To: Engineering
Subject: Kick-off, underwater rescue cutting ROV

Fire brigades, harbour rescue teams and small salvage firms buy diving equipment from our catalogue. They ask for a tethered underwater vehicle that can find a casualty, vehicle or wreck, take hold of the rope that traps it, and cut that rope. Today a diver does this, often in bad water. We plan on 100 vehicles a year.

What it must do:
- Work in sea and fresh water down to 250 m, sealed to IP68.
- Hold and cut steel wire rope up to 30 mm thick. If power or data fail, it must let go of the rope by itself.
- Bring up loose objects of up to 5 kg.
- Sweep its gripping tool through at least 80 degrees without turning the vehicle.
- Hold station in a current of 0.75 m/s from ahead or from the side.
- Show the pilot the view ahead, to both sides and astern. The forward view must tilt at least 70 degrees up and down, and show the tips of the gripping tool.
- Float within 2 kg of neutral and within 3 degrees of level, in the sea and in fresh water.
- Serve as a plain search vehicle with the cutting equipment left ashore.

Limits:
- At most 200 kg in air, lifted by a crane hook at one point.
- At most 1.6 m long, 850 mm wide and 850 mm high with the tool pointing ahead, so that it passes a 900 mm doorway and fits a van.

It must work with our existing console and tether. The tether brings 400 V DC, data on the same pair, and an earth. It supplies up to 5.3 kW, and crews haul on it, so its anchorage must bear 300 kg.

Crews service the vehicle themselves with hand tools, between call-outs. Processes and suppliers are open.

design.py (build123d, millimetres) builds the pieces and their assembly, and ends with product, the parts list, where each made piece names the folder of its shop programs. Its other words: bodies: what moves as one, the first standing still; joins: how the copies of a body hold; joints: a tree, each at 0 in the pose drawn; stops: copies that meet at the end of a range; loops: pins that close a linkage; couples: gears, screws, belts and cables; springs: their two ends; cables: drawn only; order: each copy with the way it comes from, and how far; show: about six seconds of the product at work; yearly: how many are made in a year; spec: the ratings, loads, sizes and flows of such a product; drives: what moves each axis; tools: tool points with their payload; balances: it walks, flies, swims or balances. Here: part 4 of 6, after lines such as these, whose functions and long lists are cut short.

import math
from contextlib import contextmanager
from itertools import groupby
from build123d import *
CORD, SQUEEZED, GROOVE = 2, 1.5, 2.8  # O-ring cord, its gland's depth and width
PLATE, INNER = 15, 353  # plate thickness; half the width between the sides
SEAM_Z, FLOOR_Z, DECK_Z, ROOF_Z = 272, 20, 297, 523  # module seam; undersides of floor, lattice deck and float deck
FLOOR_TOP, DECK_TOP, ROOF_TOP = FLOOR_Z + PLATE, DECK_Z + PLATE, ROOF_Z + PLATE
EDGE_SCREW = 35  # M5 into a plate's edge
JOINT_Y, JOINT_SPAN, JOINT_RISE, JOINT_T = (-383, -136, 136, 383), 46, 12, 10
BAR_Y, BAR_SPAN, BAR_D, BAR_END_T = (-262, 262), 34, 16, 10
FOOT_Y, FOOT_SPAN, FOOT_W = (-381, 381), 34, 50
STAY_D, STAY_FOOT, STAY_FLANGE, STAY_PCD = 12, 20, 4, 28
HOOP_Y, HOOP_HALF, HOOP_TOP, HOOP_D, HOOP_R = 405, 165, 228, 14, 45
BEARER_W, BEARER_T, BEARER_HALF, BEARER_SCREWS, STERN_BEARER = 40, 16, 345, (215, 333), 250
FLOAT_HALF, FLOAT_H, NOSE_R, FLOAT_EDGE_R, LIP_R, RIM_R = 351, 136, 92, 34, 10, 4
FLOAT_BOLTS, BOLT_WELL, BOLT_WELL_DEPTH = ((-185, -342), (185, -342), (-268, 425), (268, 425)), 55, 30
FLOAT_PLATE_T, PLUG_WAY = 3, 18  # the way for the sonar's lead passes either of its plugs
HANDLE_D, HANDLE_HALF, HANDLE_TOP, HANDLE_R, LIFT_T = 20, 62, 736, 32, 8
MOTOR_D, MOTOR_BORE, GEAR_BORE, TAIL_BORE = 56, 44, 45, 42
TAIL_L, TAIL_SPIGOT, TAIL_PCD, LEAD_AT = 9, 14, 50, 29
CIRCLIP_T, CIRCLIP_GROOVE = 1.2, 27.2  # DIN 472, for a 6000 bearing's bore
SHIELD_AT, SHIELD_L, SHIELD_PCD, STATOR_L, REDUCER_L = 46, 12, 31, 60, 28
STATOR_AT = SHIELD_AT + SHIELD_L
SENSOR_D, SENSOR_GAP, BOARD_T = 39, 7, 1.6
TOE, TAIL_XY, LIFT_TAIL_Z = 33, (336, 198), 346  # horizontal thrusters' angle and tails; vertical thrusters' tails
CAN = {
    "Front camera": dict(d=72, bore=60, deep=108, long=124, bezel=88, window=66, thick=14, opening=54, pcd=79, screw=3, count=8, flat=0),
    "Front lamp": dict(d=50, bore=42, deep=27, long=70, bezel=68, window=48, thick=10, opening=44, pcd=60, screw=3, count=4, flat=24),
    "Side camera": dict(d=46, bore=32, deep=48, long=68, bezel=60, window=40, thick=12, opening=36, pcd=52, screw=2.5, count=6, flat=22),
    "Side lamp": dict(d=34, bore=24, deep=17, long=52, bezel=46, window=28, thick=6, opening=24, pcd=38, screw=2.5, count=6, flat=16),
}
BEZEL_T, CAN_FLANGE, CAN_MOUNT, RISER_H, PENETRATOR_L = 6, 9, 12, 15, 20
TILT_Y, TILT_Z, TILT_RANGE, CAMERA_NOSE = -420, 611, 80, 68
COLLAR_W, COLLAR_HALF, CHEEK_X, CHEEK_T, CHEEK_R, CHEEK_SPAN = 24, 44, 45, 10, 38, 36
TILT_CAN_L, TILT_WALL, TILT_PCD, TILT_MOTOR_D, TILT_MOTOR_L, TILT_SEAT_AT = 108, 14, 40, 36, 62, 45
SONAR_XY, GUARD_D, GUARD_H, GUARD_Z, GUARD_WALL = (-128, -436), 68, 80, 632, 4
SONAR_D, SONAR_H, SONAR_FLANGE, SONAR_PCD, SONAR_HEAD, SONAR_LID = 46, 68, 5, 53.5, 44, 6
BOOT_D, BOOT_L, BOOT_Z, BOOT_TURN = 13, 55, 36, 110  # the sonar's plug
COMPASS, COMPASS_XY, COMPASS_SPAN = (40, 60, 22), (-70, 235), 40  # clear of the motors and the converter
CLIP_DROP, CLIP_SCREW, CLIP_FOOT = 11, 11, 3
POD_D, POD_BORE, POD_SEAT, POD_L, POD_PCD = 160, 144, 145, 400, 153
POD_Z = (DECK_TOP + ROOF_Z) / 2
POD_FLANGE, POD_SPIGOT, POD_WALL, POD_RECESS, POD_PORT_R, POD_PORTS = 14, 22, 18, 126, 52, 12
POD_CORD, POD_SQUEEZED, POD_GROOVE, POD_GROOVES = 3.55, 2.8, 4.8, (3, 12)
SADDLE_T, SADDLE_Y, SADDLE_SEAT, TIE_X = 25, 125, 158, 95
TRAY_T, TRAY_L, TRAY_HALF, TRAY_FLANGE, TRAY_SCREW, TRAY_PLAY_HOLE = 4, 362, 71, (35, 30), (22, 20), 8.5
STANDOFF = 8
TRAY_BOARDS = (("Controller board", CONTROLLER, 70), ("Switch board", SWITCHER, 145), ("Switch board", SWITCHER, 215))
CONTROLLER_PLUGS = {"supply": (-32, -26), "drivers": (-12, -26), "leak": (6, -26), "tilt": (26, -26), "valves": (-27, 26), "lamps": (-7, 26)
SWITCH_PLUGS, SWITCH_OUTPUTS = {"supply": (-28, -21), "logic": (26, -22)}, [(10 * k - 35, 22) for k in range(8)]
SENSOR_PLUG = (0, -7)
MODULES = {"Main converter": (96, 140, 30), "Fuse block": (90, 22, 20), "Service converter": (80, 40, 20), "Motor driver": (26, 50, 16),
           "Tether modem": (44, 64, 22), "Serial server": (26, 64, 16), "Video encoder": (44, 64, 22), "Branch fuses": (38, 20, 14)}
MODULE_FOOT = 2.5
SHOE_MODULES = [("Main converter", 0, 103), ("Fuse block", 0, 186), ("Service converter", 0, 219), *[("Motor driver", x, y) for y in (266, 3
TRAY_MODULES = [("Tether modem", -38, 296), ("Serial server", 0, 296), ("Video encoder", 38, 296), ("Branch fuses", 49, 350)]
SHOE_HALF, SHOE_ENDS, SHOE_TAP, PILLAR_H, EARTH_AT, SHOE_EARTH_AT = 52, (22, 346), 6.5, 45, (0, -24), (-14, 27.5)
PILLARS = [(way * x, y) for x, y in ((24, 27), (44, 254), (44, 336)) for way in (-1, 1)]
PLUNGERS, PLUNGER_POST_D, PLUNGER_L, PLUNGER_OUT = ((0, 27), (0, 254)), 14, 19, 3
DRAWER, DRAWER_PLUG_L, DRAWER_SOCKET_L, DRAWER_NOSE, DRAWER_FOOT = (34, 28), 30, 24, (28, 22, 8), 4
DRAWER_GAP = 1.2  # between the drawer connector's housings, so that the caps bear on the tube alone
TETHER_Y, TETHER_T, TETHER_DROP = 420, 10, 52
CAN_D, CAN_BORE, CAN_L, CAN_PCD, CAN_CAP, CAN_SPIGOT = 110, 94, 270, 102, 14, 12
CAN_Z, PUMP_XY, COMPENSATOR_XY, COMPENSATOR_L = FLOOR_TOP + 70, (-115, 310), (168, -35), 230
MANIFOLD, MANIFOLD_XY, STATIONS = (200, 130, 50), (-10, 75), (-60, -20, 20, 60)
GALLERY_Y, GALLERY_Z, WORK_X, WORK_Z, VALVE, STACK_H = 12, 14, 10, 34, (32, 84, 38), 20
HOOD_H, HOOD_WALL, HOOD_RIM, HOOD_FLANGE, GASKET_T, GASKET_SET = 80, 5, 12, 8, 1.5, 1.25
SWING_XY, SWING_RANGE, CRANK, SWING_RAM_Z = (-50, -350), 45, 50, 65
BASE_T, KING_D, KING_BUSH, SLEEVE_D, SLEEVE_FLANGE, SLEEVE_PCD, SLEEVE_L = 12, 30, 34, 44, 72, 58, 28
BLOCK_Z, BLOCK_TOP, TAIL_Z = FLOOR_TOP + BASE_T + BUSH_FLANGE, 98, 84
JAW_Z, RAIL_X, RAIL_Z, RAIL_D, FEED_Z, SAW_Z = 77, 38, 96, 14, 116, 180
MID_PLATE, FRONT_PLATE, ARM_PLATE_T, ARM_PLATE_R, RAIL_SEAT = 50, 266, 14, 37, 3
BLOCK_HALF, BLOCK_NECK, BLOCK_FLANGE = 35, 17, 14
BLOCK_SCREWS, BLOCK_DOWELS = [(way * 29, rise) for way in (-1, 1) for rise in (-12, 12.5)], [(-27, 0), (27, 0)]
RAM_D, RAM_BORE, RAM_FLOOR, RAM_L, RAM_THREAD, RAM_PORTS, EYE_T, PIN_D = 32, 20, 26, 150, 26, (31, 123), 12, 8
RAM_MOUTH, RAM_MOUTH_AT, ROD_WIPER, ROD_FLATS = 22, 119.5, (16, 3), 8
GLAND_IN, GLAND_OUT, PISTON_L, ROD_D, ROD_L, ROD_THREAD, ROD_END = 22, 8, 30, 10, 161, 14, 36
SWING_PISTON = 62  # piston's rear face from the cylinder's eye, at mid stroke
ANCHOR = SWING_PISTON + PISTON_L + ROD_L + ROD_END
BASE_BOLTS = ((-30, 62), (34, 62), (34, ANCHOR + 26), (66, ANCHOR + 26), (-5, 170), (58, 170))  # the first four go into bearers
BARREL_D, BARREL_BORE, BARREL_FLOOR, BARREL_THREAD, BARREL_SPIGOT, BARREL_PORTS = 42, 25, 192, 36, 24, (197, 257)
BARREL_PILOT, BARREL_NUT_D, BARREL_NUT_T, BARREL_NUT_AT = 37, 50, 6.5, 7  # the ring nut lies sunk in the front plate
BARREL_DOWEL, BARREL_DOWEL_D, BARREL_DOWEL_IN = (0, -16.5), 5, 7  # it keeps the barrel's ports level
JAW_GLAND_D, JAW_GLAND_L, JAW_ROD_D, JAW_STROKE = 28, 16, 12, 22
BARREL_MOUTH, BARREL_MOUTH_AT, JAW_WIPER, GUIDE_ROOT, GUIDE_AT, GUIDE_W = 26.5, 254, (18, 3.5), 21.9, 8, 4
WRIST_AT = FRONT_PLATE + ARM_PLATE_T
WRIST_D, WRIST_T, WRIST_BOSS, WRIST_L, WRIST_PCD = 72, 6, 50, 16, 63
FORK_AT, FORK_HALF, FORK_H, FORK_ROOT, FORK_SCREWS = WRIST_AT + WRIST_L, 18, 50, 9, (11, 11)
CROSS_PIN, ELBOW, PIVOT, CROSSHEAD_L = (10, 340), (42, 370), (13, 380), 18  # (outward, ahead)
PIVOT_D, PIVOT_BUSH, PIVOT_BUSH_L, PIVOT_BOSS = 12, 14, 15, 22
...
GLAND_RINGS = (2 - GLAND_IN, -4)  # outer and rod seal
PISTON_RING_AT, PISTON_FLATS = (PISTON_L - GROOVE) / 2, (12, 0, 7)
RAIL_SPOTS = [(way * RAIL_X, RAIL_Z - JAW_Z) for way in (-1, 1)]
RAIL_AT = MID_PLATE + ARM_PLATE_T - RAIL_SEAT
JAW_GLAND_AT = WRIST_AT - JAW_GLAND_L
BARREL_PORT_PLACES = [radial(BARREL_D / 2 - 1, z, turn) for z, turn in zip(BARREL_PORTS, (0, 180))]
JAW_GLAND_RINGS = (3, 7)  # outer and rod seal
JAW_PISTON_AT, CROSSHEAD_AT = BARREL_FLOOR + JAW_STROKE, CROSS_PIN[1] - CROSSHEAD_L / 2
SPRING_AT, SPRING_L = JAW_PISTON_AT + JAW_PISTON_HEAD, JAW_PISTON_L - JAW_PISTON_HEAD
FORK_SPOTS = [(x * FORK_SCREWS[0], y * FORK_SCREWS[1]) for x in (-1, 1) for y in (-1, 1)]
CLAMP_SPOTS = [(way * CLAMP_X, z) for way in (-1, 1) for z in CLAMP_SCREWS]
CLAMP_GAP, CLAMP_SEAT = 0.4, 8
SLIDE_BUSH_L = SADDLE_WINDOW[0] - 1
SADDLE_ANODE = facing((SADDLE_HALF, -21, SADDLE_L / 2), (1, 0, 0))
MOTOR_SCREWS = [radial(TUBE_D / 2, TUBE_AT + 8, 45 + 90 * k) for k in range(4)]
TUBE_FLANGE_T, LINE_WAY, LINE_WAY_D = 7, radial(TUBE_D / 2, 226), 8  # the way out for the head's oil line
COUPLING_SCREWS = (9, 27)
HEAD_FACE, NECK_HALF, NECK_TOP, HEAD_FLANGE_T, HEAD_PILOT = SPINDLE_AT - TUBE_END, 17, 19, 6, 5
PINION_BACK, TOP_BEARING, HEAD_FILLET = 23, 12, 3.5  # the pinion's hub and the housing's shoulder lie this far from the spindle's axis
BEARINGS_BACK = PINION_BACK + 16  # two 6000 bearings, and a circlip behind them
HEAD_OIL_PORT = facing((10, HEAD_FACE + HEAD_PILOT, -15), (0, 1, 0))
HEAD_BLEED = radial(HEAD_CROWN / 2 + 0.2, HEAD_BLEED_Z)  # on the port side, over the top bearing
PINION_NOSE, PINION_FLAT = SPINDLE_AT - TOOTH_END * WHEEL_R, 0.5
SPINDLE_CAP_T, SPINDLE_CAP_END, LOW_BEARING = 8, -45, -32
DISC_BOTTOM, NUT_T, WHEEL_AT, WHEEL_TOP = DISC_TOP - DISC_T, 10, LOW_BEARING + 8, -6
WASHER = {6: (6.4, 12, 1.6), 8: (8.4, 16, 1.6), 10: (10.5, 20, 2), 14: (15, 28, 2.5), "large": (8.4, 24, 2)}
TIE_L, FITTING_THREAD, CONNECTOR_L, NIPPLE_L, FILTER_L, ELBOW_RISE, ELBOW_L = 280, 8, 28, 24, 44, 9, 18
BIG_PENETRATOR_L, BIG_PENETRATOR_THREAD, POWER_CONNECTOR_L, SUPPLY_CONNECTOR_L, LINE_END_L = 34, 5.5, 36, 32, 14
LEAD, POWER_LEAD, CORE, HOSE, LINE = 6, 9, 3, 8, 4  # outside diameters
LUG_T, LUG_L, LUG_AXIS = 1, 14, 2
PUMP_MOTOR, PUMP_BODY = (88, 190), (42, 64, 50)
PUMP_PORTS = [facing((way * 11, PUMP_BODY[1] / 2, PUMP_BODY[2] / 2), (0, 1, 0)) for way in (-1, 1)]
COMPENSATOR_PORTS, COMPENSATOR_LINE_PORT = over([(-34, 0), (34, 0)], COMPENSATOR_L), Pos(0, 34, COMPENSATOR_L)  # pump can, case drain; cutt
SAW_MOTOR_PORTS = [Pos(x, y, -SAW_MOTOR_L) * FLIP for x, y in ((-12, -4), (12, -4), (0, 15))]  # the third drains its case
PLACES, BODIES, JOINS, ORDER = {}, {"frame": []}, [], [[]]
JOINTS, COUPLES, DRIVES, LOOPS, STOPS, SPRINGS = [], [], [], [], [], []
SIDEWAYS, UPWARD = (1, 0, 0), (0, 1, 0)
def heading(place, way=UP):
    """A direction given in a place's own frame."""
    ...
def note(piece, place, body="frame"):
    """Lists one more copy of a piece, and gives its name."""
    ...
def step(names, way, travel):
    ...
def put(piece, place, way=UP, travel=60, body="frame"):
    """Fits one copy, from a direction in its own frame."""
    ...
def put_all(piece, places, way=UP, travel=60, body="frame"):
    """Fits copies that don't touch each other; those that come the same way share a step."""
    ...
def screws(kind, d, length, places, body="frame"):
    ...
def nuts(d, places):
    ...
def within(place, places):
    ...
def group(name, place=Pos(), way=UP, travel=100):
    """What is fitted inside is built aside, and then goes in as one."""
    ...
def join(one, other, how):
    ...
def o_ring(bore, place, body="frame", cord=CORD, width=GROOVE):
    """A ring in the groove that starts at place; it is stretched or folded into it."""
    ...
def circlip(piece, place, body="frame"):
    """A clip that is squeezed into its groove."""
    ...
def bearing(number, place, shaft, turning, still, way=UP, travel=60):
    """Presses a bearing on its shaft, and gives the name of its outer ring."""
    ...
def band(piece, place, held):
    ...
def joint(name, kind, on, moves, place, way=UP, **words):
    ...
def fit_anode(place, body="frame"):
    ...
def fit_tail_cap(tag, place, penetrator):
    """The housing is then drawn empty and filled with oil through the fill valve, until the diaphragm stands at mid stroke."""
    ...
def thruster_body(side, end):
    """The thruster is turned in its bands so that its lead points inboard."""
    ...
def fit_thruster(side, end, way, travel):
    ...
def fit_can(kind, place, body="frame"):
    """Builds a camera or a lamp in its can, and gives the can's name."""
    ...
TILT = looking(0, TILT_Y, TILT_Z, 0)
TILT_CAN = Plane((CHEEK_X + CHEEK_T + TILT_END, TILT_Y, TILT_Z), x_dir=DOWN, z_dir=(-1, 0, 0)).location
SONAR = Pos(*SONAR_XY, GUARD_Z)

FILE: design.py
def fit_front_camera():
    cheeks = [Plane((side * CHEEK_X, TILT_Y, TILT_Z), x_dir=(0, side, 0), z_dir=(side, 0, 0)).location for side in (-1, 1)]
    with group("camera mount", travel=120):
        shell = fit_can("Front camera", TILT * Pos(0, 0, CAMERA_NOSE), "camera")
        join(put("Camera collar", TILT, DOWN, 100, "camera"), shell, "clamp")
        screws("Cap", 4, 16, [TILT * facing((COLLAR_LUG, COLLAR_SCREW_Y, 0), SIDEWAYS)], "camera")
        with group("starboard cheek", cheeks[0], UP, 20):
            join(put("Tilt cheek", cheeks[0]), put("Tilt bush", cheeks[0], DOWN, 15), "press")
        put("Dowel 8x20", TILT * radial(CAN["Front camera"]["d"] / 2 + 0.5, 0, 180), travel=25, body="camera")
        with group("tilt drive", cheeks[1], UP, 30):
            can = put("Tilt can", TILT_CAN)
            face = TILT_CAN * Pos(0, 0, TILT_FLOOR)
            motor, shaft = note("Tilt gearmotor", face), note("Tilt gearmotor shaft", face * Rot(0, 0, 90), "camera")
            step([motor, shaft], heading(TILT_CAN, DOWN), 140)
            join(motor, can, "glue")
            join(put("Lip seal 8x16", TILT_CAN * Pos(0, 0, TILT_END) * FLIP, DOWN, 35), can, "press")
            fit_tail_cap("tilt", TILT_CAN, "Penetrator")
            cheek = put("Tilt cheek", cheeks[1], DOWN, 30)
            screws("Sunk", 4, 16, within(cheeks[1], circle_of(TILT_PCD, 4, 0, 45, FLIP)))
            join(cheek, put("Tilt bush", cheeks[1], DOWN, 30), "press")
        put_all("Set screw M4x8", [TILT * Pos(x, 0, tip + 8) for x, tip in ((COLLAR_SET_X, PIN_D / 2 - FLAT), (-COLLAR_SET_X, PIN_D / 2))], travel=12, body="camera")
    screws("Cap", 5, 25, within(Pos(0, 0, ROOF_Z), under(CHEEK_SCREWS)))
    joint("camera tilt", "hinge", "frame", "camera", TILT, SIDEWAYS, range=[-TILT_RANGE, TILT_RANGE])
    DRIVES.append({"joint": "camera tilt", "by": [motor, shaft], "rated": 3, "peak": 5, "speed": 30})


POD = Pos(0, 0, POD_Z) * Plane.XZ.location
POD_CAPS = {"bow": POD * Pos(0, 0, POD_L / 2), "stern": POD * Rot(0, 180, 0) * Pos(0, 0, POD_L / 2)}
POD_FITTINGS = {"bow": {7: "Large plug", 9: "Depth sensor", 10: "Vacuum plug"}, "stern": dict(zip(POD_SUPPLY_PORTS, ("Supply outlet", "Supply inlet")))}  # the other ports take connectors
TRAY = Pos(0, POD_L / 2 + POD_FLOOR, POD_Z) * Rot(0, 0, 180)


def fit_pod_cap(end):
    cap = POD_CAPS[end]
    put("Stern cap" if end == "stern" else "Pod cap", cap)
    for z in POD_GROOVES:
        o_ring(POD_SEAT - 2 * POD_SQUEEZED, cap * Pos(0, 0, z - POD_SPIGOT), cord=POD_CORD, width=POD_GROOVE)
    for k, port in enumerate(POD_PORT_PLACES):
        put(POD_FITTINGS[end].get(k, "Power connector" if k in POD_POWER_PORTS else "Connector"), cap * port, travel=14)
    fit_anode(cap * Pos(0, 0, POD_FLANGE))


def fit_modules(modules, z, screw):
    for name, x, y in modules:
        put(name, TRAY * Pos(x, y, z), travel=20)
    screws("Cap", 3, screw, within(TRAY, over(feet_of(modules), z + MODULE_FOOT)))


EARTH = POD_CAPS["stern"] * Pos(*EARTH_AT, POD_FLOOR) * FLIP
CAP_LUGS = [EARTH * Pos(0, 0, k * LUG_T) * Rot(0, 0, turn) for k, turn in enumerate((0, 90, 180))]  # from the tether, to the heat shoe, to the pump
SHOE_LUG = TRAY * Pos(*SHOE_EARTH_AT, SHOE_TOP)
LEAK_PROBE = TRAY * Pos(0, SHOE_ENDS[1], 6 - POD_BORE / 2) * Rot(-90, 0, 0)
DRAWER_PLUG = TRAY * Pos(0, DRAWER_AT + DRAWER_GAP + DRAWER_PLUG_L, TRAY_SCREW[1]) * Rot(90, 0, 0)


def fit_pod():
    """Each cap is wired on the bench: the stern cap to the tray, the bow cap to a plug that meets the tray's socket as the cap goes on."""
    top = TRAY_T / 2
    with group("pod", travel=120):
        put("Pod tube", POD)
        with group("tray", POD_CAPS["stern"], UP, TRAY_L + 20):
            fit_pod_cap("stern")
            for lug in CAP_LUGS:
                put("Earth lug", lug, travel=10)
            screws("Cap", 5, 12, [CAP_LUGS[-1] * Pos(0, 0, LUG_T)])
            put("Pod tray", TRAY, UPWARD, 30)
            put_all("Tray screw", [TRAY * facing((way * TRAY_SCREW[0], 0, TRAY_SCREW[1]), UPWARD) for way in (-1, 1)], travel=14)
            with group("heat shoe set", TRAY, DOWN, 40):
                shoe = put("Heat shoe", TRAY)
                fit_modules(SHOE_MODULES, SHOE_TOP, 8)  # on thermal paste
                put("Earth lug", SHOE_LUG, travel=10)
                screws("Cap", 5, 8, [SHOE_LUG * Pos(0, 0, LUG_T)])
                put_all("Pillar", within(TRAY, over(PILLARS, SHOE_TOP)), travel=10)
                join(put("Leak probe", LEAK_PROBE, travel=10), shoe, "glue")
            screws("Cap", 3, 10, within(TRAY, over(PILLARS, top)))
            put_all("Plunger post", within(TRAY, over(PLUNGERS, top)), travel=10)
            put_all("Spring plunger", within(TRAY, over(PLUNGERS, top + PLUNGER_POST_H)), travel=20)
            fit_modules(TRAY_MODULES, top, 6)
            socket = TRAY * Pos(0, DRAWER_AT, top)
            put("Drawer socket", socket, travel=20)
            screws("Cap", 3, 6, within(socket, over(DRAWER_FEET, MODULE_FOOT)))
            for name, size, at in TRAY_BOARDS:
                base = TRAY * Pos(0, at, top)
                put_all("Standoff", within(base, over(board_holes(size), 0)), travel=10)
                put(name, base * Pos(0, 0, STANDOFF), travel=20)
                screws("Cap", 3, 6, within(base, over(board_holes(size), STANDOFF + BOARD_T)))
        with group("bow cap", POD_CAPS["bow"], UP, 50):
            fit_pod_cap("bow")
            put("Drawer plug", DRAWER_PLUG, travel=25)
            screws("Cap", 5, 12, within(DRAWER_PLUG, over([(way * TRAY_SCREW[0], 0) for way in (-1, 1)], DRAWER_FOOT)))
        for cap in POD_CAPS.values():
            screws("Cap", 4, 25, within(cap, circle_of(POD_PCD, 8, POD_FLANGE)))


TETHER = Pos(0, TETHER_Y, ROOF_Z) * facing((0, TETHER_T, -TETHER_DROP), UPWARD)

def fit_upper_module():
    deck, roof = Pos(0, 0, DECK_Z), Pos(0, 0, ROOF_Z)
    put("Lattice deck", deck)
    put_all("Stay foot", within(deck, STAY_FEET), travel=10)
    screws("Cap", 4, 16, [foot * screw for foot in within(deck, STAY_FEET) for screw in STAY_SCREWS])
    put_all("Deck stay", within(deck, over(STAYS, PLATE + STAY_FOOT)), travel=15)
    put_all("Pod saddle", [POD * Pos(0, 0, y) for y in (-SADDLE_Y, SADDLE_Y)], UPWARD, 20)
    fit_pod()
    put_all("Pod saddle", [POD * Pos(0, 0, y) * Rot(0, 0, 180) for y in (-SADDLE_Y, SADDLE_Y)], (0, -1, 0), 100)
    with group("float deck", travel=230):
        plate = put("Float deck", roof)
        for k, ((kind, place), xy) in enumerate(zip(FIXED_CANS, CAN_SCREWS)):
            if kind != "Front lamp":
                put("Riser", Pos(*xy, ROOF_TOP), travel=10)
            with group(f"{kind.lower()} {k + 1}", travel=30):
                fit_can(kind, place)
            screws("Cap", 5, 20 if kind == "Front lamp" else 35, within(roof, under([xy])))
        fit_front_camera()
        put("Compass", Pos(*COMPASS_XY, ROOF_TOP), travel=20)
        screws("Cap", 5, 20, within(Pos(*COMPASS_XY, ROOF_Z), under(COMPASS_SCREWS)))
        put_all("Cable clip", list(CLIPS.values()), travel=10)
        screws("Cap", 4, 12, [clip * Pos(0, CLIP_SCREW, CLIP_FOOT) for clip in CLIPS.values()])
        join(put("Deck grommet", roof * Pos(*SONAR_LEAD_XY, 0), travel=20), plate, "press")
        put_all("Bar end", within(roof, over(TETHER_NUTS)), travel=15)
        put("Tether bracket", Pos(0, TETHER_Y, ROOF_Z), DOWN, 20)  # comes off from below, to let the pod's tray out
        screws("Cap", 6, 35, within(roof * Pos(0, 0, -TETHER_T), under(TETHER_SCREWS)))
        put("Tether socket", TETHER, travel=30)
        put("Socket nut", TETHER * Pos(0, 0, -TETHER_T) * FLIP, travel=20)
        for side in (-1, 1):
            for end in (-1, 1):
                fit_thruster(side, end, (0, -1, 0), 60)
        screws("Sunk", 5, EDGE_SCREW, within(roof, over(PYLON_SCREWS)))
    screws("Sunk", 6, 25, within(roof, over(STAYS)))
    with group("lifting frame", travel=20):
        join(put("Lifting plate", Pos(0, 0, ROOF_TOP)), put("Lifting handle", Pos(0, 0, ROOF_TOP) * Rot(0, 0, 90), travel=15), "weld")  # TIG, all round both legs
    put_all("Tie rod", within(deck, over(TIES, TIE_L - 16)), travel=TIE_L)
    nuts(10, within(deck, under(TIES)) + within(roof, over(TIES, PLATE + LIFT_T)))
    for side, piece in ((-1, "Starboard side"), (1, "Port side")):
        fit_thruster(side, 0, UPWARD, 200)
        put(piece, side_place(side), travel=40)
        screws("Sunk", 5, EDGE_SCREW, within(side_place(side), on_side(sum(upper_screws(side), []))))
    foam = put("Top float", Pos(0, 0, ROOF_TOP), travel=220)
    wells = within(roof, over(FLOAT_BOLTS, PLATE + FLOAT_H - BOLT_WELL_DEPTH))
    for well in wells:
        join(put("Float plate", well, travel=40), foam, "glue")  # epoxy
    screws("Cap", 8, 140, [place * Pos(0, 0, FLOAT_PLATE_T) for place in wells])
    nuts(8, within(roof, under(FLOAT_BOLTS)))
    join(put("Float insert", SONAR, travel=80), foam, "glue")  # epoxy
    put("Sonar guard", SONAR)
    screws("Sunk", 6, 20, [SONAR * Pos(0, 0, GUARD_FLOOR)])
    put("Sonar", SONAR, travel=80)
    screws("Cap", 3, 12, within(SONAR * Pos(0, 0, SONAR_FLANGE), SONAR_SCREWS))
    ORDER[-1].append({"put": [note("Sonar plug", SONAR * BOOT)], "path": [heading(BOOT, (0, 0, 20)), [0, 0, 30]]})


ARM = Pos(*SWING_XY, 0)
PLAN = ARM * Rot(0, 0, 180)  # x to starboard, y ahead


def ahead(reach, z, x=0):
    return ARM * Pos(x, -reach, z) * Plane.XZ.location


FEED_RAM, SWING_RAM = ahead(FEED_EYE, FEED_Z), ahead(-ANCHOR, SWING_RAM_Z, CRANK)
RAM_ELBOWS = [place * Rot(0, 0, turn) for place, turn in zip(RAM_PORT_PLACES, (0, 25))]
JAW_ELBOWS = within(ahead(0, JAW_Z), BARREL_PORT_PLACES)
SAW = ahead(0, SAW_Z)
HEAD = ARM * Pos(0, -SPINDLE_AT, SAW_Z)


def fit_ram(tag, place, piston_at, still, moving, elbow):
    """Builds a cylinder, and gives the names of its barrel, piston, gland and rod."""
    barrel = put("Ram barrel", place, body=still)
    join(put("Eye bush", place * radial(-5, 0, 90), travel=15, body=still), barrel, "press")
    mouth = place * Pos(0, 0, RAM_L)
    with group(f"{tag} rod set", place, UP, RAM_L):
        rod = put("Ram rod", place * Pos(0, 0, piston_at + PISTON_L), body=moving)
        with group(f"{tag} gland set", place, DOWN, 110):
            gland = put("Ram gland", mouth, body=still)
            o_ring(RAM_MOUTH - 3, mouth * Pos(0, 0, GLAND_RINGS[0]), still)
            o_ring(ROD_D - 0.5, mouth * Pos(0, 0, GLAND_RINGS[1]), still)
            join(put("Wiper 10x16", mouth * Pos(0, 0, GLAND_OUT - ROD_WIPER[1]), travel=10, body=still), gland, "press")
        with group(f"{tag} piston set", place, DOWN, 20):
            piston = put("Ram piston", place * Pos(0, 0, piston_at), body=moving)
            o_ring(RAM_BORE - 3.5, place * Pos(0, 0, piston_at + PISTON_RING_AT), moving)
    put_all(elbow, within(place, RAM_ELBOWS), travel=10, body=still)
    return barrel, piston, gland, rod


def cap_eye(place, body):
    """Keeps a cylinder's eye on its pin."""
    top = place * Rot(-90, 0, 0) * Pos(0, 0, EYE_PIN_L - EYE_T / 2)
    put("Large washer", top, travel=10, body=body)
    screws("Cap", 8, 12, [top * Pos(0, 0, WASHER["large"][2])], body)


def fit_gripper():
    """Shop air at the barrel's rear port holds the rod out against its spring while the crosshead is screwed on."""
    axis, flat = ahead(0, JAW_Z), PLAN * Pos(0, 0, JAW_BOTTOM)
    links = {"upper": (JAW_T + 0.1, UP), "lower": (-0.1, DOWN)}  # a pair to each jaw, so that the rod is loaded along its axis
    with group("wrist", axis, UP, 30):
        put("Fork", PLAN * Pos(0, 0, JAW_Z), body="arm")
        put("Wrist flange", ahead(WRIST_AT, JAW_Z), DOWN, 20, "arm")
        screws("Sunk", 5, 25, within(ahead(WRIST_AT, JAW_Z), under(FORK_SPOTS)), "arm")
    screws("Cap", 4, 16, within(ahead(WRIST_AT, JAW_Z), circle_of(WRIST_PCD, 6, WRIST_T, 30)), "arm")
    with group("crosshead set", axis, UP, 80):
        crosshead = put("Crosshead", PLAN * Pos(0, CROSS_PIN[1], JAW_Z), body="jaw ram")
        for hand, side in ((1, "starboard"), (-1, "port")):
            pin, elbow = handed([CROSS_PIN, ELBOW], hand)
            join(put("Dowel 8x32", PLAN * Pos(*pin, JAW_Z - 16), travel=40, body="jaw ram"), crosshead, "press")  # captive between the fork's lugs
            for level, (z, way) in links.items():
                put("Jaw link", flat * Pos(*pin, z) * Rot(0, 0, math.degrees(math.atan2(elbow[1] - pin[1], elbow[0] - pin[0]))), way, 15, f"{side} {level} link")
    screws("Cap", 6, 25, [ahead(CROSSHEAD_AT + CROSSHEAD_L, JAW_Z)], "jaw ram")
    for hand, side in ((1, "starboard"), (-1, "port")):
        body = f"{side} jaw"
        pin, elbow, pivot = handed([CROSS_PIN, ELBOW, PIVOT], hand)
        with group(f"{body} set", flat, (hand, 0.5, 0), 60):
            jaw_name = put(f"{side.title()} jaw", flat, body=body)
            for end in (flat * Pos(*pivot, PIVOT_BUSH_L + 0.5) * FLIP, flat * Pos(*pivot, JAW_T + LINK_T - PIVOT_BUSH_L - 0.5)):
                join(put("Pivot bush", end, travel=20, body=body), jaw_name, "press")
        put("Shoulder screw 12x50", PLAN * Pos(*pivot, JAW_Z - FORK_H / 2), travel=70, body="arm")
        put("Lock nut M10", PLAN * Pos(*pivot, JAW_Z - FORK_H / 2) * FLIP, travel=18, body="arm")
        shoulder = flat * Pos(*elbow, -0.5)
        put("Shoulder screw 8x35", shoulder, travel=50, body=body)
        put("Washer M6", shoulder * FLIP, travel=12, body=body)
        put("Lock nut M6", shoulder * FLIP * Pos(0, 0, WASHER[6][2]), travel=12, body=body)
        put(f"{side.title()} pad", flat * Pos(0, 0, JAW_T), travel=20, body=body)
        screws("Cap", 6, 25, within(flat, over(handed(PAD_SCREWS, hand), JAW_T + PAD_H - 10)), body)
        joint(body, "hinge", "arm", body, flat * Pos(*pivot, 0))
        for level, (z, _) in links.items():
            link = f"{side} {level} link"
            joint(link, "hinge", "jaw ram", link, flat * Pos(*pin, z + LINK_T / 2))
            LOOPS.append({"between": [link, body], "at": spot(flat, *elbow, z + LINK_T / 2), "axis": UP})


def fit_cutter(saddle):
    z = lambda reach: SAW * Pos(0, 0, reach)
    keyed = lambda reach: z(reach) * Rot(0, 0, 90)
    up = lambda height: HEAD * Pos(0, 0, height)
    with group("cutter", travel=80):
        head = put("Cutter head", HEAD, body="saddle")
        with group("drive shaft set", SAW, DOWN, 50):
            shaft = put("Drive shaft", keyed(0), body="drive shaft")
            rings = [bearing(6000, z(SPINDLE_AT - BEARINGS_BACK + 8 * k), shaft, "drive shaft", "saddle", UP, 40) for k in range(2)]
            pinion = put("Bevel pinion", keyed(SPINDLE_AT), travel=20, body="drive shaft")
            join(put("E-clip 5", keyed(PINION_NOSE), (-1, 0, 0), 12, "drive shaft"), shaft, "snap")
        circlip("Circlip", z(SPINDLE_AT - BEARINGS_BACK - CIRCLIP_T), "saddle")
        seal = put("Lip seal 12x26", z(TUBE_END - HEAD_PILOT), DOWN, 190, "saddle")  # both seals have their lips toward the oil
        put("Line end", HEAD * HEAD_OIL_PORT, travel=10, body="saddle")
        put("Bleed screw M3", HEAD * HEAD_BLEED, travel=10, body="saddle")  # the highest point of the oil but for the hoses, whose flow sweeps them
        put("Coupling", keyed(COUPLING_AT), DOWN, 25, "drive shaft")
        # The screw on the motor's side is set first and only keys the flat, so that the motor draws straight out.
        put_all("Set screw M5x8", [keyed(COUPLING_AT) * radial(SAW_SHAFT_D / 2 - FLAT + 8, at) for at in COUPLING_SCREWS], travel=12, body="drive shaft")
        tube = put("Drive tube", SAW, DOWN, 210, "saddle")
        join(put("Line grommet", SAW * LINE_WAY * Pos(0, 0, (TUBE_BORE - TUBE_D) / 2), travel=10, body="saddle"), tube, "press")
        screws("Cap", 4, 12, within(SAW, circle_of(TUBE_PCD, 6, TUBE_END + HEAD_FLANGE_T)), "saddle")
        with group("spindle set", HEAD, DOWN, 50):
            cap = put("Spindle cap", HEAD, body="saddle")
            cap_seal = put("Lip seal 12x22", up(SPINDLE_CAP_END), DOWN, 15, "saddle")
            spindle = put("Spindle", HEAD, DOWN, 70, "spindle")
            join(bearing(6001, up(LOW_BEARING), spindle, "spindle", "saddle"), cap, "press")
            wheel = put("Bevel wheel", HEAD, travel=50, body="spindle")
            join(put("E-clip 8", up(WHEEL_TOP), (-1, 0, 0), 16, "spindle"), spindle, "snap")
            rings += [bearing(626, up(TOP_BEARING), spindle, "spindle", "saddle", UP, 15)]
        screws("Cap", 3, 14, within(HEAD, circle_of(HEAD_PCD, 4, HEAD_BOTTOM - SPINDLE_CAP_T, 45, FLIP)), "saddle")
        put("Cutting disc", up(DISC_BOTTOM), DOWN, 15, "spindle")
        put("Disc nut", up(DISC_BOTTOM), DOWN, 15, "spindle")
        motor, motor_shaft = note("Cutter motor", z(TUBE_AT), "saddle"), note("Cutter motor shaft", keyed(TUBE_AT), "drive shaft")
        step([motor, motor_shaft], heading(SAW, DOWN), 45)
        screws("Button", 4, 12, within(SAW, MOTOR_SCREWS), "saddle")
        put_all("Hose nipple", within(z(TUBE_AT), SAW_MOTOR_PORTS), travel=12, body="saddle")
    clamp = put("Saddle cap", z(SADDLE_AT), UPWARD, 40, "saddle")
    screws("Cap", 4, 16, [z(SADDLE_AT) * facing((x, CLAMP_SEAT, at), UPWARD) for x, at in CLAMP_SPOTS], "saddle")
    fit_anode(z(SADDLE_AT) * SADDLE_ANODE, "saddle")
    for one, other in [*[(ring, head) for ring in (*rings, seal)], (cap_seal, cap)]:
        join(one, other, "press")
    join(cap, head, "glue")  # flange sealant
    for one, other in ((pinion, shaft), (wheel, spindle)):
        join(one, other, "glue")  # retaining compound; a flat takes the torque
    join(clamp, tube, "clamp")
    join(saddle, tube, "clamp")
    joint("disc", "hinge", "saddle", "spindle", up(DISC_TOP), DOWN)  # it turns the way that tightens its nut
    joint("drive shaft", "hinge", "saddle", "drive shaft", z(TUBE_END))
    COUPLES.append({"follows": "drive shaft", "drive": "disc", "ratio": WHEEL_R / PINION_R, "between": [pinion, wheel], "unit": True})
    DRIVES.append({"joint": "disc", "by": [motor, motor_shaft], "rated": 2.8, "peak": 3.1, "speed": 2570 * 6})  # 1 cc on 5.6 l/min at 110 bar, geared 2:1


def fit_arm():
    base, axis = ARM * Pos(0, 0, FLOOR_TOP), ahead(0, JAW_Z)
    mid, front = ahead(MID_PLATE, JAW_Z), ahead(FRONT_PLATE, JAW_Z)
    with group("swing base", travel=50):
        plate = put("Swing base", base)
        join(put("Anchor post", base * Pos(CRANK, ANCHOR, BASE_T), travel=15), plate, "weld")  # TIG, round its foot and round its spigot's end
        sleeve = put("Swing sleeve", base, DOWN, 15)
        screws("Sunk", 5, 20, within(base, circle_of(SLEEVE_PCD, 6, BASE_T)))
        for place in (base * Pos(0, 0, BASE_T), base * Pos(0, 0, BASE_T - SLEEVE_L) * FLIP):
            join(put("Swing bush", place, travel=15), sleeve, "press")
    screws("Sunk", 6, 40, within(base, over(BASE_BOLTS, BASE_T)))
    nuts(6, within(ARM * Pos(0, 0, FLOOR_Z), under(BASE_BOLTS[4:])))
    fit_anode(base * BASE_ANODE)
    with group("arm", travel=250):
        join(put("Mid plate", mid, body="arm"), put("Dowel 5x16", mid * Pos(*BARREL_DOWEL, ARM_PLATE_T + BARREL_DOWEL_IN - 16), travel=15, body="arm"), "press")
        put_all("Rail", [ahead(RAIL_AT, RAIL_Z, x) for x, _ in RAIL_SPOTS], travel=10, body="arm")
        screws("Sunk", 6, 25, within(mid, under(RAIL_SPOTS)), "arm")
        with group("saddle set", axis, UP, 160):
            saddle = put("Cutter saddle", ahead(SADDLE_AT, SAW_Z), body="saddle")
            ends = (ahead(reach, RAIL_Z, x) * turn for reach, turn in ((SADDLE_AT, FLIP), (SADDLE_AT + SADDLE_L, Rot())) for x, _ in RAIL_SPOTS)
            bushes = put_all("Slide bush", [end * Pos(0, 0, -SLIDE_BUSH_L) for end in ends], travel=30, body="saddle")
            for bush in bushes:
                join(bush, saddle, "press")
        with group("jaw cylinder", axis, UP, 230):
            barrel = put("Jaw barrel", axis, body="arm")
            put("Front plate", front, travel=20, body="arm")
            put("Barrel nut", front * Pos(0, 0, BARREL_NUT_AT), travel=10, body="arm")  # tightened once the plate sits on the rails
            with group("jaw piston set", axis, UP, 70):
                piston = put("Jaw piston", axis * Pos(0, 0, JAW_PISTON_AT) * Rot(0, 0, 90), body="jaw ram")
                ORDER[-1].append({"put": [note("Guide ring", axis * Pos(0, 0, JAW_PISTON_AT + GUIDE_AT), "jaw ram")], "in_place": "opened"})
                o_ring(BARREL_BORE - 3.5, axis * Pos(0, 0, JAW_PISTON_AT + PISTON_RING_AT), "jaw ram")
            spring = put("Jaw spring", axis * Pos(0, 0, SPRING_AT), travel=105, body="arm")
            with group("jaw gland set", axis, UP, 90):
                gland = put("Jaw gland", axis * Pos(0, 0, JAW_GLAND_AT), body="arm")
                o_ring(JAW_GLAND_D - 3, axis * Pos(0, 0, JAW_GLAND_AT + JAW_GLAND_RINGS[0]), "arm")
                o_ring(JAW_ROD_D - 0.5, axis * Pos(0, 0, JAW_GLAND_AT + JAW_GLAND_RINGS[1]), "arm")
                join(put("Wiper 12x18", axis * Pos(0, 0, WRIST_AT - JAW_WIPER[1]), travel=10, body="arm"), gland, "press")
        screws("Sunk", 6, 25, within(front, over(RAIL_SPOTS, ARM_PLATE_T)), "arm")
        screws("Sunk", 8, 25, [mid * FLIP], "arm")
        with group("swing block", axis, DOWN, 30):
            block = put("Swing block", ARM, body="arm")
            join(put("Anchor post", ARM * Pos(0, -FEED_EYE, BLOCK_TOP), travel=15, body="arm"), block, "weld")
            for dowel in put_all("Dowel 8x20", within(mid, over(BLOCK_DOWELS, -10)), travel=15, body="arm"):
                join(dowel, block, "press")
        screws("Cap", 6, 25, within(mid * Pos(0, 0, -BLOCK_FLANGE), under(BLOCK_SCREWS)), "arm")
        fit_anode(ARM * BLOCK_ANODE, "arm")
        with group("feed cylinder", travel=40):
            feed = fit_ram("feed", FEED_RAM, RAM_FLOOR + FEED_BACK, "arm", "saddle", "Restrictor elbow")
        # The cylinder drops onto its post while the saddle is pushed ahead; the rod is then screwed into the saddle by its flats.
        ORDER[-1][-1]["aside"] = {name: heading(axis, (0, 0, ROD_THREAD + 2)) for name in (saddle, *bushes)}
        cap_eye(FEED_RAM, "arm")
        put_all("Hose elbow", JAW_ELBOWS, travel=10, body="arm")
        fit_gripper()
        fit_cutter(saddle)
    put("King pin", ARM * Pos(0, 0, BLOCK_Z), DOWN, 70, "arm")
    with group("swing cylinder", travel=40):
        swing = fit_ram("swing", SWING_RAM, SWING_PISTON, "swing barrel", "swing rod", "Hose elbow")
        put("Rod end", ahead(0, SWING_RAM_Z, CRANK), travel=20, body="swing rod")
    # The cylinder drops onto its post, and is then swung into the crank's fork.
    ORDER[-1][-1]["turn"] = {"at": spot(SWING_RAM), "axis": list(UP), "angle": 8}
    cap_eye(SWING_RAM, "frame")
    put("Dowel 8x35", ARM * Pos(CRANK, 0, BLOCK_Z), travel=40, body="arm")
    put("Set screw M4x8", ARM * CRANK_SET, travel=12, body="arm")
    joint("swing", "hinge", "frame", "arm", base, range=[-SWING_RANGE, SWING_RANGE])
    joint("swing barrel", "hinge", "frame", "swing barrel", SWING_RAM, UPWARD)
    joint("swing cylinder", "slide", "swing barrel", "swing rod", SWING_RAM, range=[-RAM_STROKE / 2, RAM_STROKE / 2])
    LOOPS.append({"between": ["swing rod", "arm"], "at": spot(ARM, CRANK, 0, SWING_RAM_Z), "axis": UP})
    joint("jaws", "slide", "arm", "jaw ram", axis * Pos(0, 0, JAW_PISTON_AT), range=[-JAW_STROKE, 0])
    joint("feed", "slide", "arm", "saddle", ahead(SADDLE_AT, FEED_Z), range=[-FEED_BACK, RAM_STROKE - FEED_BACK])
    STOPS.extend([{"joint": "swing cylinder", "at": -RAM_STROKE / 2, "between": [swing[1], swing[0]]}, {"joint": "swing cylinder", "at": RAM_STROKE / 2, "between": [swing[1], swing[2]]},
                  {"joint": "jaws", "at": -JAW_STROKE, "between": [piston, barrel]}, {"joint": "jaws", "at": 0, "between": [piston, gland]},
                  {"joint": "feed", "at": -FEED_BACK, "between": [feed[1], feed[0]]}, {"joint": "feed", "at": RAM_STROKE - FEED_BACK, "between": [feed[1], feed[2]]}])
    SPRINGS.append({"copy": spring, "from": ["jaw ram", spot(axis, z=SPRING_AT)], "to": ["arm", spot(axis, z=JAW_GLAND_AT)]})
    # At 120 bar the swing cylinder pulls 2.8 kN, or 100 to 140 N m on the crank; a push of 190 to 380 N on the jaws' tips opens its reliefs, and the arm gives way.
    # At 80 bar the jaws grip with 1.6 kN at the pads, which bends their pivots with 90 MPa and presses the upper bushes with 19 MPa.
    # The feed's valve gives it 5 bar at most: 157 N, against 50 N at the disc's rim. The pressure switch breaks its forward coil's circuit
    # while the cutter's motor takes more than 90 bar, so the feed waits for the disc. Restrictors set all three speeds: the feed's in its elbows,
    # the others ahead of their valves, so that nothing throttles the swing's reliefs or the jaws' release.
    DRIVES.extend([{"joint": "swing cylinder", "by": list(swing[:2]), "rated": 2800, "peak": 3700, "speed": 20}, {"joint": "jaws", "by": [barrel, piston], "rated": 3000, "peak": 3700, "speed": 10},
                   {"joint": "feed", "by": list(feed[:2]), "rated": 115, "peak": 155, "speed": 3}])


PUMP_CAN = Pos(*PUMP_XY, CAN_Z) * Rot(0, 90, 0)
PUMP_CAP, PLAIN_CAP = PUMP_CAN * FLIP, PUMP_CAN * Pos(0, 0, CAN_L)
PUMP = PUMP_CAP * Pos(0, 0, CAN_CAP)
COMPENSATOR = Plane((*COMPENSATOR_XY, CAN_Z), x_dir=(-1, 0, 0), z_dir=UPWARD).location
VALVE_BOX = Pos(*MANIFOLD_XY, FLOOR_TOP)
HOOD = VALVE_BOX * Pos(0, 0, MANIFOLD[2] + GASKET_SET)
# Jaws, cutter, feed and swing: each valve, and the plate under it. The jaws' seat valve and the check ahead of it keep the grip while the cutter takes the flow
# or the pump rests, but only as long as the coil has current: without it both ports drain, and the spring lets the rope go. The counterbalance valves hold the swing.
VALVE_STACKS = (("Jaw valve", "Reducing plate"), ("Motor valve", "Pressure switch"), ("Feed valve", None), ("Cylinder valve", "Counterbalance plate"))
WATER_PROBE = VALVE_BOX * Pos(0, -42, MANIFOLD[2])  # on the tank's floor, where any water in the oil settles

def fit_oil_supply():
    """It is filled at the hood's coupling and bled at the pump's can, the hood and the cutter's head; more oil then drives the compensator to mid stroke."""
    floor = Pos(0, 0, FLOOR_Z)
    cradles = put_all("Cradle", CRADLE_PLACES, travel=20)
    put_all("Washer M6", within(floor, under(CRADLE_SCREWS)), travel=10)
    screws("Cap", 6, 30, [place * Pos(0, 0, WASHER[6][2]) for place in within(floor, under(CRADLE_SCREWS))])
    with group("pump unit", travel=200):
        can = put("Pump can", PUMP_CAN)
        put("Bleed screw M5", PUMP_CAN * CAN_BLEED, travel=10)
        with group("pump set", PUMP_CAP, UP, 220):
            put("Pump cap", PUMP_CAP)
            o_ring(CAN_BORE - 2, PUMP_CAP * Pos(0, 0, CAN_RING_AT))
            o_ring(PUMP_PILOT, PUMP_CAP * Pos(0, 0, CAN_CAP - GROOVE))
            for place in MOTOR_RINGS:
                o_ring(6, PUMP_CAP * place * FLIP, width=SQUEEZED)
            face = PUMP_CAP * Pos(0, 0, -CAN_SPIGOT)
            motor, shaft = note("Pump motor", face), note("Pump motor shaft", face, "pump shaft")
            step([motor, shaft], heading(face, DOWN), 50)
            screws("Sunk", 5, EDGE_SCREW, within(PUMP_CAP, PUMP_MOTOR_SCREWS))
            put("Gear pump", PUMP, travel=30)
            screws("Cap", 6, 60, [PUMP_CAP * Pos(0, 0, PUMP_BODY[2]) * place for place in PUMP_SCREWS])
            put_all("Hose nipple", within(PUMP, PUMP_PORTS), travel=12)
        with group("plain cap", PLAIN_CAP, UP, 20):
            put("Can cap", PLAIN_CAP)
            o_ring(CAN_BORE - 2, PLAIN_CAP * Pos(0, 0, CAN_RING_AT))
            put("Hose nipple", PLAIN_CAP * CAN_CAP_PORTS[0], travel=12)
            put("Supply inlet", PLAIN_CAP * CAN_CAP_PORTS[1], travel=14)
            fit_anode(PLAIN_CAP * Pos(0, 0, CAN_CAP))
        for cap in (PUMP_CAP, PLAIN_CAP):
            screws("Cap", 4, 22, within(cap, circle_of(CAN_PCD, 8, CAN_CAP)))
    tank = put("Compensator", COMPENSATOR, UPWARD, 200)
    put_all("Hose nipple", within(COMPENSATOR, COMPENSATOR_PORTS), travel=12)
    put("Line end", COMPENSATOR * COMPENSATOR_LINE_PORT, travel=10)
    for place, cradle, held in zip(CRADLE_PLACES, cradles, (can, can, tank, tank)):
        band("Can band", place * Rot(-90, 0, 0), (held, cradle))
    with group("valve box", travel=200):
        join(put("Manifold", VALVE_BOX), put("Leak probe", WATER_PROBE, travel=10), "glue")
        for x, (valve, plate) in zip(STATIONS, VALVE_STACKS):
            seat = VALVE_BOX * Pos(x, 0, MANIFOLD[2])
            if plate:
                put(plate, seat, travel=20)
                seat *= Pos(0, 0, STACK_H)
            put(valve, seat, travel=20)
            screws("Cap", 4, 65 if plate else 45, within(seat, over(VALVE_SCREWS, VALVE[2])))
        put("Hood gasket", VALVE_BOX * Pos(0, 0, MANIFOLD[2]), travel=50)
        put("Valve hood", HOOD, travel=55)
        screws("Cap", 5, 16, within(HOOD, over(HOOD_SCREWS, HOOD_FLANGE)))
        put("Connector", HOOD * HOOD_LEAD, travel=12)
        put("Fill coupling", HOOD * HOOD_FILL, travel=12)
        put("Bleed screw M5", HOOD * HOOD_BLEED, travel=10)
        put_all("Hose nipple", within(VALVE_BOX, [*WORK_PORTS, TANK_OUTLET]), travel=12)
        put("Oil filter", VALVE_BOX * GALLERY_PORTS[0], travel=12)
        put_all("Blanking plug", within(VALVE_BOX, GALLERY_PORTS[1:]), travel=12)
        fit_anode(VALVE_BOX * MANIFOLD_ANODE)
    put_all("Large washer", within(floor, under(MANIFOLD_SCREWS)), travel=10)
    screws("Cap", 8, 30, [place * Pos(0, 0, WASHER["large"][2]) for place in within(floor, under(MANIFOLD_SCREWS))])
    joint("pump", "hinge", "frame", "pump shaft", face)
    DRIVES.append({"joint": "pump", "by": [motor, shaft], "rated": 4.8, "peak": 9, "speed": 3000 * 6})


def fit_skid():
    put("Floor", Pos(0, 0, FLOOR_Z))
    for piece, y in zip(("Arm bearer", "Arm bearer", "Stern bearer"), BEARER_Y):
        put(piece, Pos(0, y, FLOOR_Z - BEARER_T), DOWN, 20)
    screws("Sunk", 6, 30, over(BEARER_BOLTS, FLOOR_TOP))
    weights = within(Pos(0, 0, FLOOR_Z), under(WEIGHTS))
    put_all("Trim weight", weights, travel=20)
    screws("Sunk", 6, 30, [weight * hole for weight in weights for hole in over(WEIGHT_HOLES, BEARER_T)])
    put_all("Washer M14", over(HOOP_FEET, FLOOR_TOP), travel=10)
    put_all("Hoop nut", over(HOOP_FEET, FLOOR_TOP + WASHER[HOOP_D][2]), travel=10)
    put("Guard hoop", Pos(0, HOOP_Y, HOOP_FOOT), travel=50)
    put_all("Washer M14", within(Pos(0, 0, FLOOR_Z), under(HOOP_FEET)), travel=20)
    put_all("Hoop nut", within(Pos(0, 0, FLOOR_Z - WASHER[HOOP_D][2]), under(HOOP_FEET)), travel=20)
    fit_oil_supply()
    fit_arm()
    for side, piece in ((-1, "Starboard float"), (1, "Port float")):
        plate = side_place(side)
        with group(f"{piece.lower()} side", plate, UP, 200):
            foam = put(piece, plate)
            for insert in put_all("Float insert", within(plate, over(WEB_ROW, 0)), travel=35):
                join(insert, foam, "glue")  # epoxy
            put("Skid side", plate, travel=20)
            screws("Sunk", 6, 30, within(plate, on_side(WEB_ROW)))
            put_all("Foot block", [Pos(side * INNER, y, 0) * Rot(0, 0, 90 + 90 * side) for y in FOOT_Y], SIDEWAYS, 20)
            screws("Sunk", 5, EDGE_SCREW, within(plate, on_side(FOOT_ROW)))
            put_all("Joint plate", [plate * Pos(y, SEAM_Z, -JOINT_T) for y in JOINT_Y], DOWN, 10)
            screws("Sunk", 6, 25, within(plate, on_side(joint_screws(SEAM_Z - JOINT_RISE))))
        screws("Sunk", 5, EDGE_SCREW, within(plate, on_side(FLOOR_ROW)))
    for k, y in enumerate(BAR_Y):
        bar = Pos(0, y, SEAM_Z - JOINT_RISE)
        ends = [bar * Plane((side * BAR_L / 2, 0, 0), x_dir=UPWARD, z_dir=(side, 0, 0)).location for side in (-1, 1)]
        with group(f"cross bar {k + 1}", travel=40):
            put("Cross bar", bar * Rot(0, 90, 0) * Pos(0, 0, -BAR_L / 2))
            put_all("Bar end", ends, travel=10)
            screws("Sunk", 8, 25, [end * Pos(0, 0, BAR_END_T) for end in ends])
    for side in (-1, 1):
        screws("Sunk", 6, 25, within(side_place(side), on_side(BAR_ROW)))


def fit_all():
    fit_skid()
    with group("upper module", travel=80):
        fit_upper_module()
    for side in (-1, 1):
        screws("Sunk", 6, 25, within(side_place(side), on_side(joint_screws(SEAM_Z + JOINT_RISE))))


fit_all()


#
# 400 V, 14 A  from the tether socket to the main converter, which holds the fuses: 10 A for itself, 6 A for the pump motor's own driver.
#              It has connectors of its own and 9 mm leads. The data ride on the same pair, and the modem taps them there. The tether's earth ends on a stud
#              in the pod's stern cap, and goes on by a strap to the heat shoe, which carries the converter and the tray, and in the pump's lead to that motor's case.
# 48 V, 75 A   from the main converter to the fuse block: 25 A to each of six motor drivers (12 A each, 25 A peak, within that sum), 10 A to the service converter.
#              Each driver feeds one thruster through a 30 A connector, by a lead with three phases of 2.5 mm2 and, in a screen of their own,
#              the four pairs of its rotor sensor board: 5 V, and A, B and index as RS-422.
# 24 V, 10 A   from the service converter to the branch fuses: 0.5 A to the sonar, 2.5 A to a switch board for the eight valve coils (0.5 A each, four at a time;
#              the feed's forward coil by way of the pressure switch), 7 A to one for the five lamps (2.1 A in front, 0.6 A at the sides and the stern).
# 12 V, 4 A    from the service converter to the modem, the serial server and the controller board, and to the branch fuses: 0.25 A to the compass, 1.5 A to the video
#              encoder with its four cameras. The board drives the tilt motor (0.5 A) and reads its feedback, the depth sensor and the leak probes of pod and oil.
#              The branch fuses limit their currents, whose sums stay within each rail's, so a flooded lead takes down only its own branch.
# The serial server puts the controller's UART, the sonar's RS-485 and the encoder's video on the modem's Ethernet.
# The controller commands the drivers and the pump, and reads the compass, by CAN; its enable line drops the drives and the valves when the link fails, and the jaws open.
# The stop button and the insulation monitor are in the console, and open the 400 V supply of the tether.
# In the pod, the cores that run together from one terminal to another are drawn as one
# Oil, 5.6 l/min at 120 bar: pump, filter, manifold, four valves, two hoses each to swing, feed, jaws and cutter, and back through the hood. The pump runs only while an axis moves.
# The compensator holds the pump's can, the return, the valve hood, the cutter motor's case and the cutter's head 0.5 bar over the sea.

CABLES = []
BLACK_LEAD, YELLOW_LEAD, RED_CORE, EARTH_CORE, GREY_HOSE = "black rubber", "#e0c020 plastic", "#c02020 plastic", "#40a030 plastic", "#8a8a8c plastic"


def cable(d, finish, *corners, bend=12):
    """Straight runs, with bends of up to so many diameters' radius. A corner is a point of the frame, or (body, point); between two bodies the cable hangs free."""
    through = []
    for body, run in groupby(corners, lambda corner: corner[0] if len(corner) == 2 else "frame"):
        points = [Vector(corner[1] if len(corner) == 2 else corner) for corner in run]
        legs = [b - a for a, b in zip(points, points[1:])]
        halves = [0, *[math.radians(before.get_angle(after)) / 2 for before, after in zip(legs, legs[1:])], 0]
        fitting = [0.94 * leg.length / (math.tan(one) + math.tan(other) + 1e-6) for leg, one, other in zip(legs, halves, halves[1:])]
        stops = [(points[0], legs[0])]
        for k, half in enumerate(halves[1:-1]):
            a, b, point, room = legs[k].normalized(), legs[k + 1].normalized(), points[k + 1], min(*fitting[k:k + 2], bend * d) * math.tan(half)
            middle = [(point + (b - a).normalized() * room * math.tan(half / 2), a + b)] if half > 0.4 else []
            stops += [(point - a * room, a), *middle, (point + b * room, b)] if half > 0.01 else []
        through += [[body, [round(v, 2) for v in point], [round(v, 4) for v in way.normalized()]] for point, way in [*stops, (points[-1], legs[-1])]]
    CABLES.append({"d": d, "finish": finish, "through": through})


def out_of(place, *heights, body=None):
    """The first corners of a cable that leaves along a place's z."""
    return [(body, spot(place, z=z)) if body else spot(place, z=z) for z in heights]


def on_module(name, x=0, y=0, copy=0):
    """A terminal, in the tray's frame."""
    across, at, z = [(*module[1:], z) for modules, z in ((SHOE_MODULES, SHOE_TOP), (TRAY_MODULES, TRAY_T / 2)) for module in modules if module[0] == name][copy]
    return across + x, at + y, z + MODULES[name][2]


BRANCHES = ("sonar", "valves", "lamps", "compass", "video")


def fused(branch):
    return on_module("Branch fuses", 4.5 * (BRANCHES.index(branch) - 2), 5)


def on_board(board, plug):
    return plug[0], TRAY_BOARDS[board][2] + plug[1], TRAY_T / 2 + STANDOFF + BOARD_T


def over_terminal(terminal):
    """The corner from which a core comes down on a terminal: high over the tray but within the tube, or close under it."""
    x, y, z = terminal
    return x, y, min((45 if z > 0 else -7) + len(CABLES) % 3, math.sqrt((POD_BORE / 2 - CORE) ** 2 - x ** 2))


def down_to(terminal, side):
    """The last corners of a core. On its way to a motor driver it keeps inside the pillars."""
    lane = over_terminal(terminal)
    return [*([(math.copysign(32, side), 232, lane[2])] if terminal[2] < 0 and terminal[1] > 250 else []), lane, terminal]


def in_pod(finish, *corners, d=CORE):
    cable(d, finish, *[spot(TRAY, *corner) for corner in corners], bend=3.5)


def jumper(one, other, finish=RED_CORE):
    """From terminal to terminal, through a slot of the tray if they lie on both sides."""
    if one[2] * other[2] > 0:
        return in_pod(finish, one, over_terminal(one), over_terminal(other), other)
    upper, lower = (one, other) if one[2] > 0 else (other, one)
    x, y = min([slot for slot in TRAY_SLOTS if min(math.dist(slot, one[:2]), math.dist(slot, other[:2])) > 35], key=lambda slot: math.dist(slot, one[:2]) + math.dist(slot, other[:2]))
    y += 5 * (len(CABLES) % 7 - 3)
    in_pod(finish, upper, over_terminal(upper), (x, y, 36), (x, y, -9), *down_to(lower, x))


def core_from(end, port, *terminals):
    """From a port in one of the pod's caps to its terminals; from the bow cap, by way of the drawer plug and its socket."""
    x, y, z = spot(TRAY.inverse() * POD_CAPS[end] * POD_PORT_PLACES[port], z=-POD_WALL)
    if end == "bow":
        (wide, high), axis, at = DRAWER, TRAY_SCREW[1], DRAWER_AT + DRAWER_GAP + DRAWER_PLUG_L / 2
        across, rise = max(-wide / 2, min(x, wide / 2)), max(-high / 2, min(z - axis, high / 2))
        in_pod(BLACK_LEAD, (x, y, z), (x, at, z), (across, at, axis + rise))
        for terminal in terminals:
            jumper((math.copysign(14, terminal[0]), DRAWER_AT - 4 - 1.5 * port, axis + high / 2), terminal, BLACK_LEAD)
        return
    for terminal in terminals:
        if z > 0:  # past the plunger post
            way = [(x, 12, z), (math.copysign(min(abs(x), 40), x), 40, 46)] if terminal[1] > 70 else [(x, terminal[1], z)]
        elif abs(x) > 45:  # alongside the main converter
            way = [(x, 12, z), (math.copysign(57, x), 36, -22), (math.copysign(57, x), 175, -22)]
        else:  # up ahead of the heat shoe, and over the main converter
            way = [(x, 11, z), (x, 11, -8), *([(x, 175, -8)] if terminal[1] > 175 else [])]
        in_pod(BLACK_LEAD, (x, y, z), *way, *down_to(terminal, x))


def lead(finish, corners, end, port, *terminals, run_in=70):
    """A lead to a port of the pod, and its cores from there on."""
    d, plug = (POWER_LEAD, POWER_CONNECTOR_L) if port in POD_POWER_PORTS else (POWER_LEAD, SUPPLY_CONNECTOR_L) if end == "stern" and port in POD_SUPPLY_PORTS else (LEAD, CONNECTOR_L)
    cable(d, finish, *corners, *out_of(POD_CAPS[end] * POD_PORT_PLACES[port], run_in, plug, -POD_WALL))
    core_from(end, port, *terminals)


def clipped(name, port=None, run_in=70):
    """The corners of a lead that runs under the float deck through a clip, and on until it is over its port in the bow cap."""
    corners = [spot(CLIPS[name], x, 0, CLIP_DROP) for x in (-20, 20)]
    return corners if port is None else [*corners, (*spot(POD_CAPS["bow"] * POD_PORT_PLACES[port], z=run_in)[:2], ROOF_Z - CLIP_DROP)]


def wire_tail(place, *ends):
    """The cores in a thruster's or the tilt drive's tail; each end is (diameter, corners)."""
    for d, corners in ends:
        cable(d, RED_CORE, *[spot(place, *corner) for corner in [(TAIL_BORE / 2, 0, LEAD_AT), *corners]])
    return out_of(place * radial(0, LEAD_AT), TAIL_BORE / 2, MOTOR_D / 2 + BIG_PENETRATOR_L, 100)


def wire_thrusters():
    ports = {(-1, -1): 6, (1, -1): 11, (-1, 1): 11, (1, 1): 6, (-1, 0): 10, (1, 0): 7}
    for (side, end), port in ports.items():
        # The winding's own tails reach the penetrator in the oil, which cools them.
        phases = [(2.2, [(12, 0, LEAD_AT), (x, y, LEAD_AT - 3), (x, y, STATOR_AT)]) for x, y, _ in map(spot, within(Pos(*SENSOR_WAYS[1]), circle_of(2.55, 3)))]
        sensor = (1.2, [(12, 0, LEAD_AT), (*SENSOR_PLUG, LEAD_AT - 3), (*SENSOR_PLUG, SHIELD_AT - SENSOR_GAP - BOARD_T)])
        corners = wire_tail(thruster_body(side, end), *phases, sensor)
        corners += [(side * 165, end * 190, POD_Z - 10), (side * 120, end * 285, POD_Z - 13)] if end else [(side * 150, 290, LIFT_TAIL_Z + LEAD_AT)]
        driver = {-1: 4 - side, 1: 1 - side, 0: 1 if side < 0 else 4}[end]
        lead(BLACK_LEAD if end else YELLOW_LEAD, corners, "bow" if end < 0 else "stern", port, on_module("Motor driver", 0, 12 if end < 0 else -6, driver), run_in=71 if end else 76)


def wire_cans():
    under_deck, clip_z = ROOF_Z - 35, ROOF_Z - CLIP_DROP
    encoder, lamp = lambda k: on_module("Video encoder", 9 * k - 14, 10), lambda k: on_board(2, SWITCH_OUTPUTS[k])
    ends = [("starboard lamp", 4, lamp(6)), ("port lamp", 1, lamp(1)), ("starboard camera", 5, encoder(3)), ("port camera", 0, encoder(0)),
            (None, 0, lamp(5)), (None, 5, lamp(2)), (None, 1, encoder(2)), (None, 4, lamp(3))]
    for (kind, place), (x, y), (clip, port, terminal) in zip(FIXED_CANS, LEAD_HOLES, ends):
        run_in = 67 if kind == "Front lamp" else 85 if abs(y) < 300 else 62
        corners = [*out_of(place * FLIP, CAN[kind]["deep"], CAN[kind]["long"] + PENETRATOR_L), (x, y, spot(place)[2])]
        if clip:
            corners += [(x, y, clip_z), *clipped(clip, port, run_in)]
        else:
            corners += [(x, y, under_deck), *([(0.55 * x, 292, under_deck - 10)] if y < 300 else [])]
        lead(YELLOW_LEAD if kind == "Side lamp" else BLACK_LEAD, corners, "bow" if clip else "stern", port, terminal, run_in=run_in)
    back = TILT * Pos(0, 0, CAMERA_NOSE - CAN["Front camera"]["deep"]) * FLIP
    bight = [(0, -316, 520), (8, -380, 475), (0, -345, 415)]  # hangs free for the tilt, and is too short to reach a duct
    lead(BLACK_LEAD, [*out_of(back, 0, 36, body="camera"), *bight], "bow", 3, encoder(1), run_in=95)
    x, y = TILT_LEAD_XY
    start, *_ = wire_tail(TILT_CAN, *[(2, [(0, way, LEAD_AT), (0, way, TILT_FLOOR - TILT_MOTOR_L)]) for way in (-5, 0, 5)])
    lead(BLACK_LEAD, [start, (x, y, ROOF_TOP + 4), (x, y, clip_z), *clipped("tilt", 2, 56)], "bow", 2, on_board(0, CONTROLLER_PLUGS["tilt"]), run_in=56)
    x, y = SONAR_LEAD_XY
    down = [(x, y, GUARD_Z + BOOT_Z), (x, y, ROOF_TOP), (x, y, ROOF_Z), (x, y, ROOF_Z - 21), *clipped("sonar"), (-72, -300, clip_z), (-72, -300, 367)]
    lead(BLACK_LEAD, [*out_of(SONAR * BOOT, 0, BOOT_L), *down], "bow", 8, on_module("Serial server", 6, 12), fused("sonar"), run_in=86)
    x, y = COMPASS_LEAD_XY
    start = spot(Pos(*COMPASS_XY, ROOF_TOP), 0, COMPASS[1] / 2 + 16, COMPASS[2] - 6)
    lead(BLACK_LEAD, [start, (x, y, start[2]), (x, y, under_deck)], "stern", 2, on_board(0, CONTROLLER_PLUGS["drivers"]), fused("compass"))
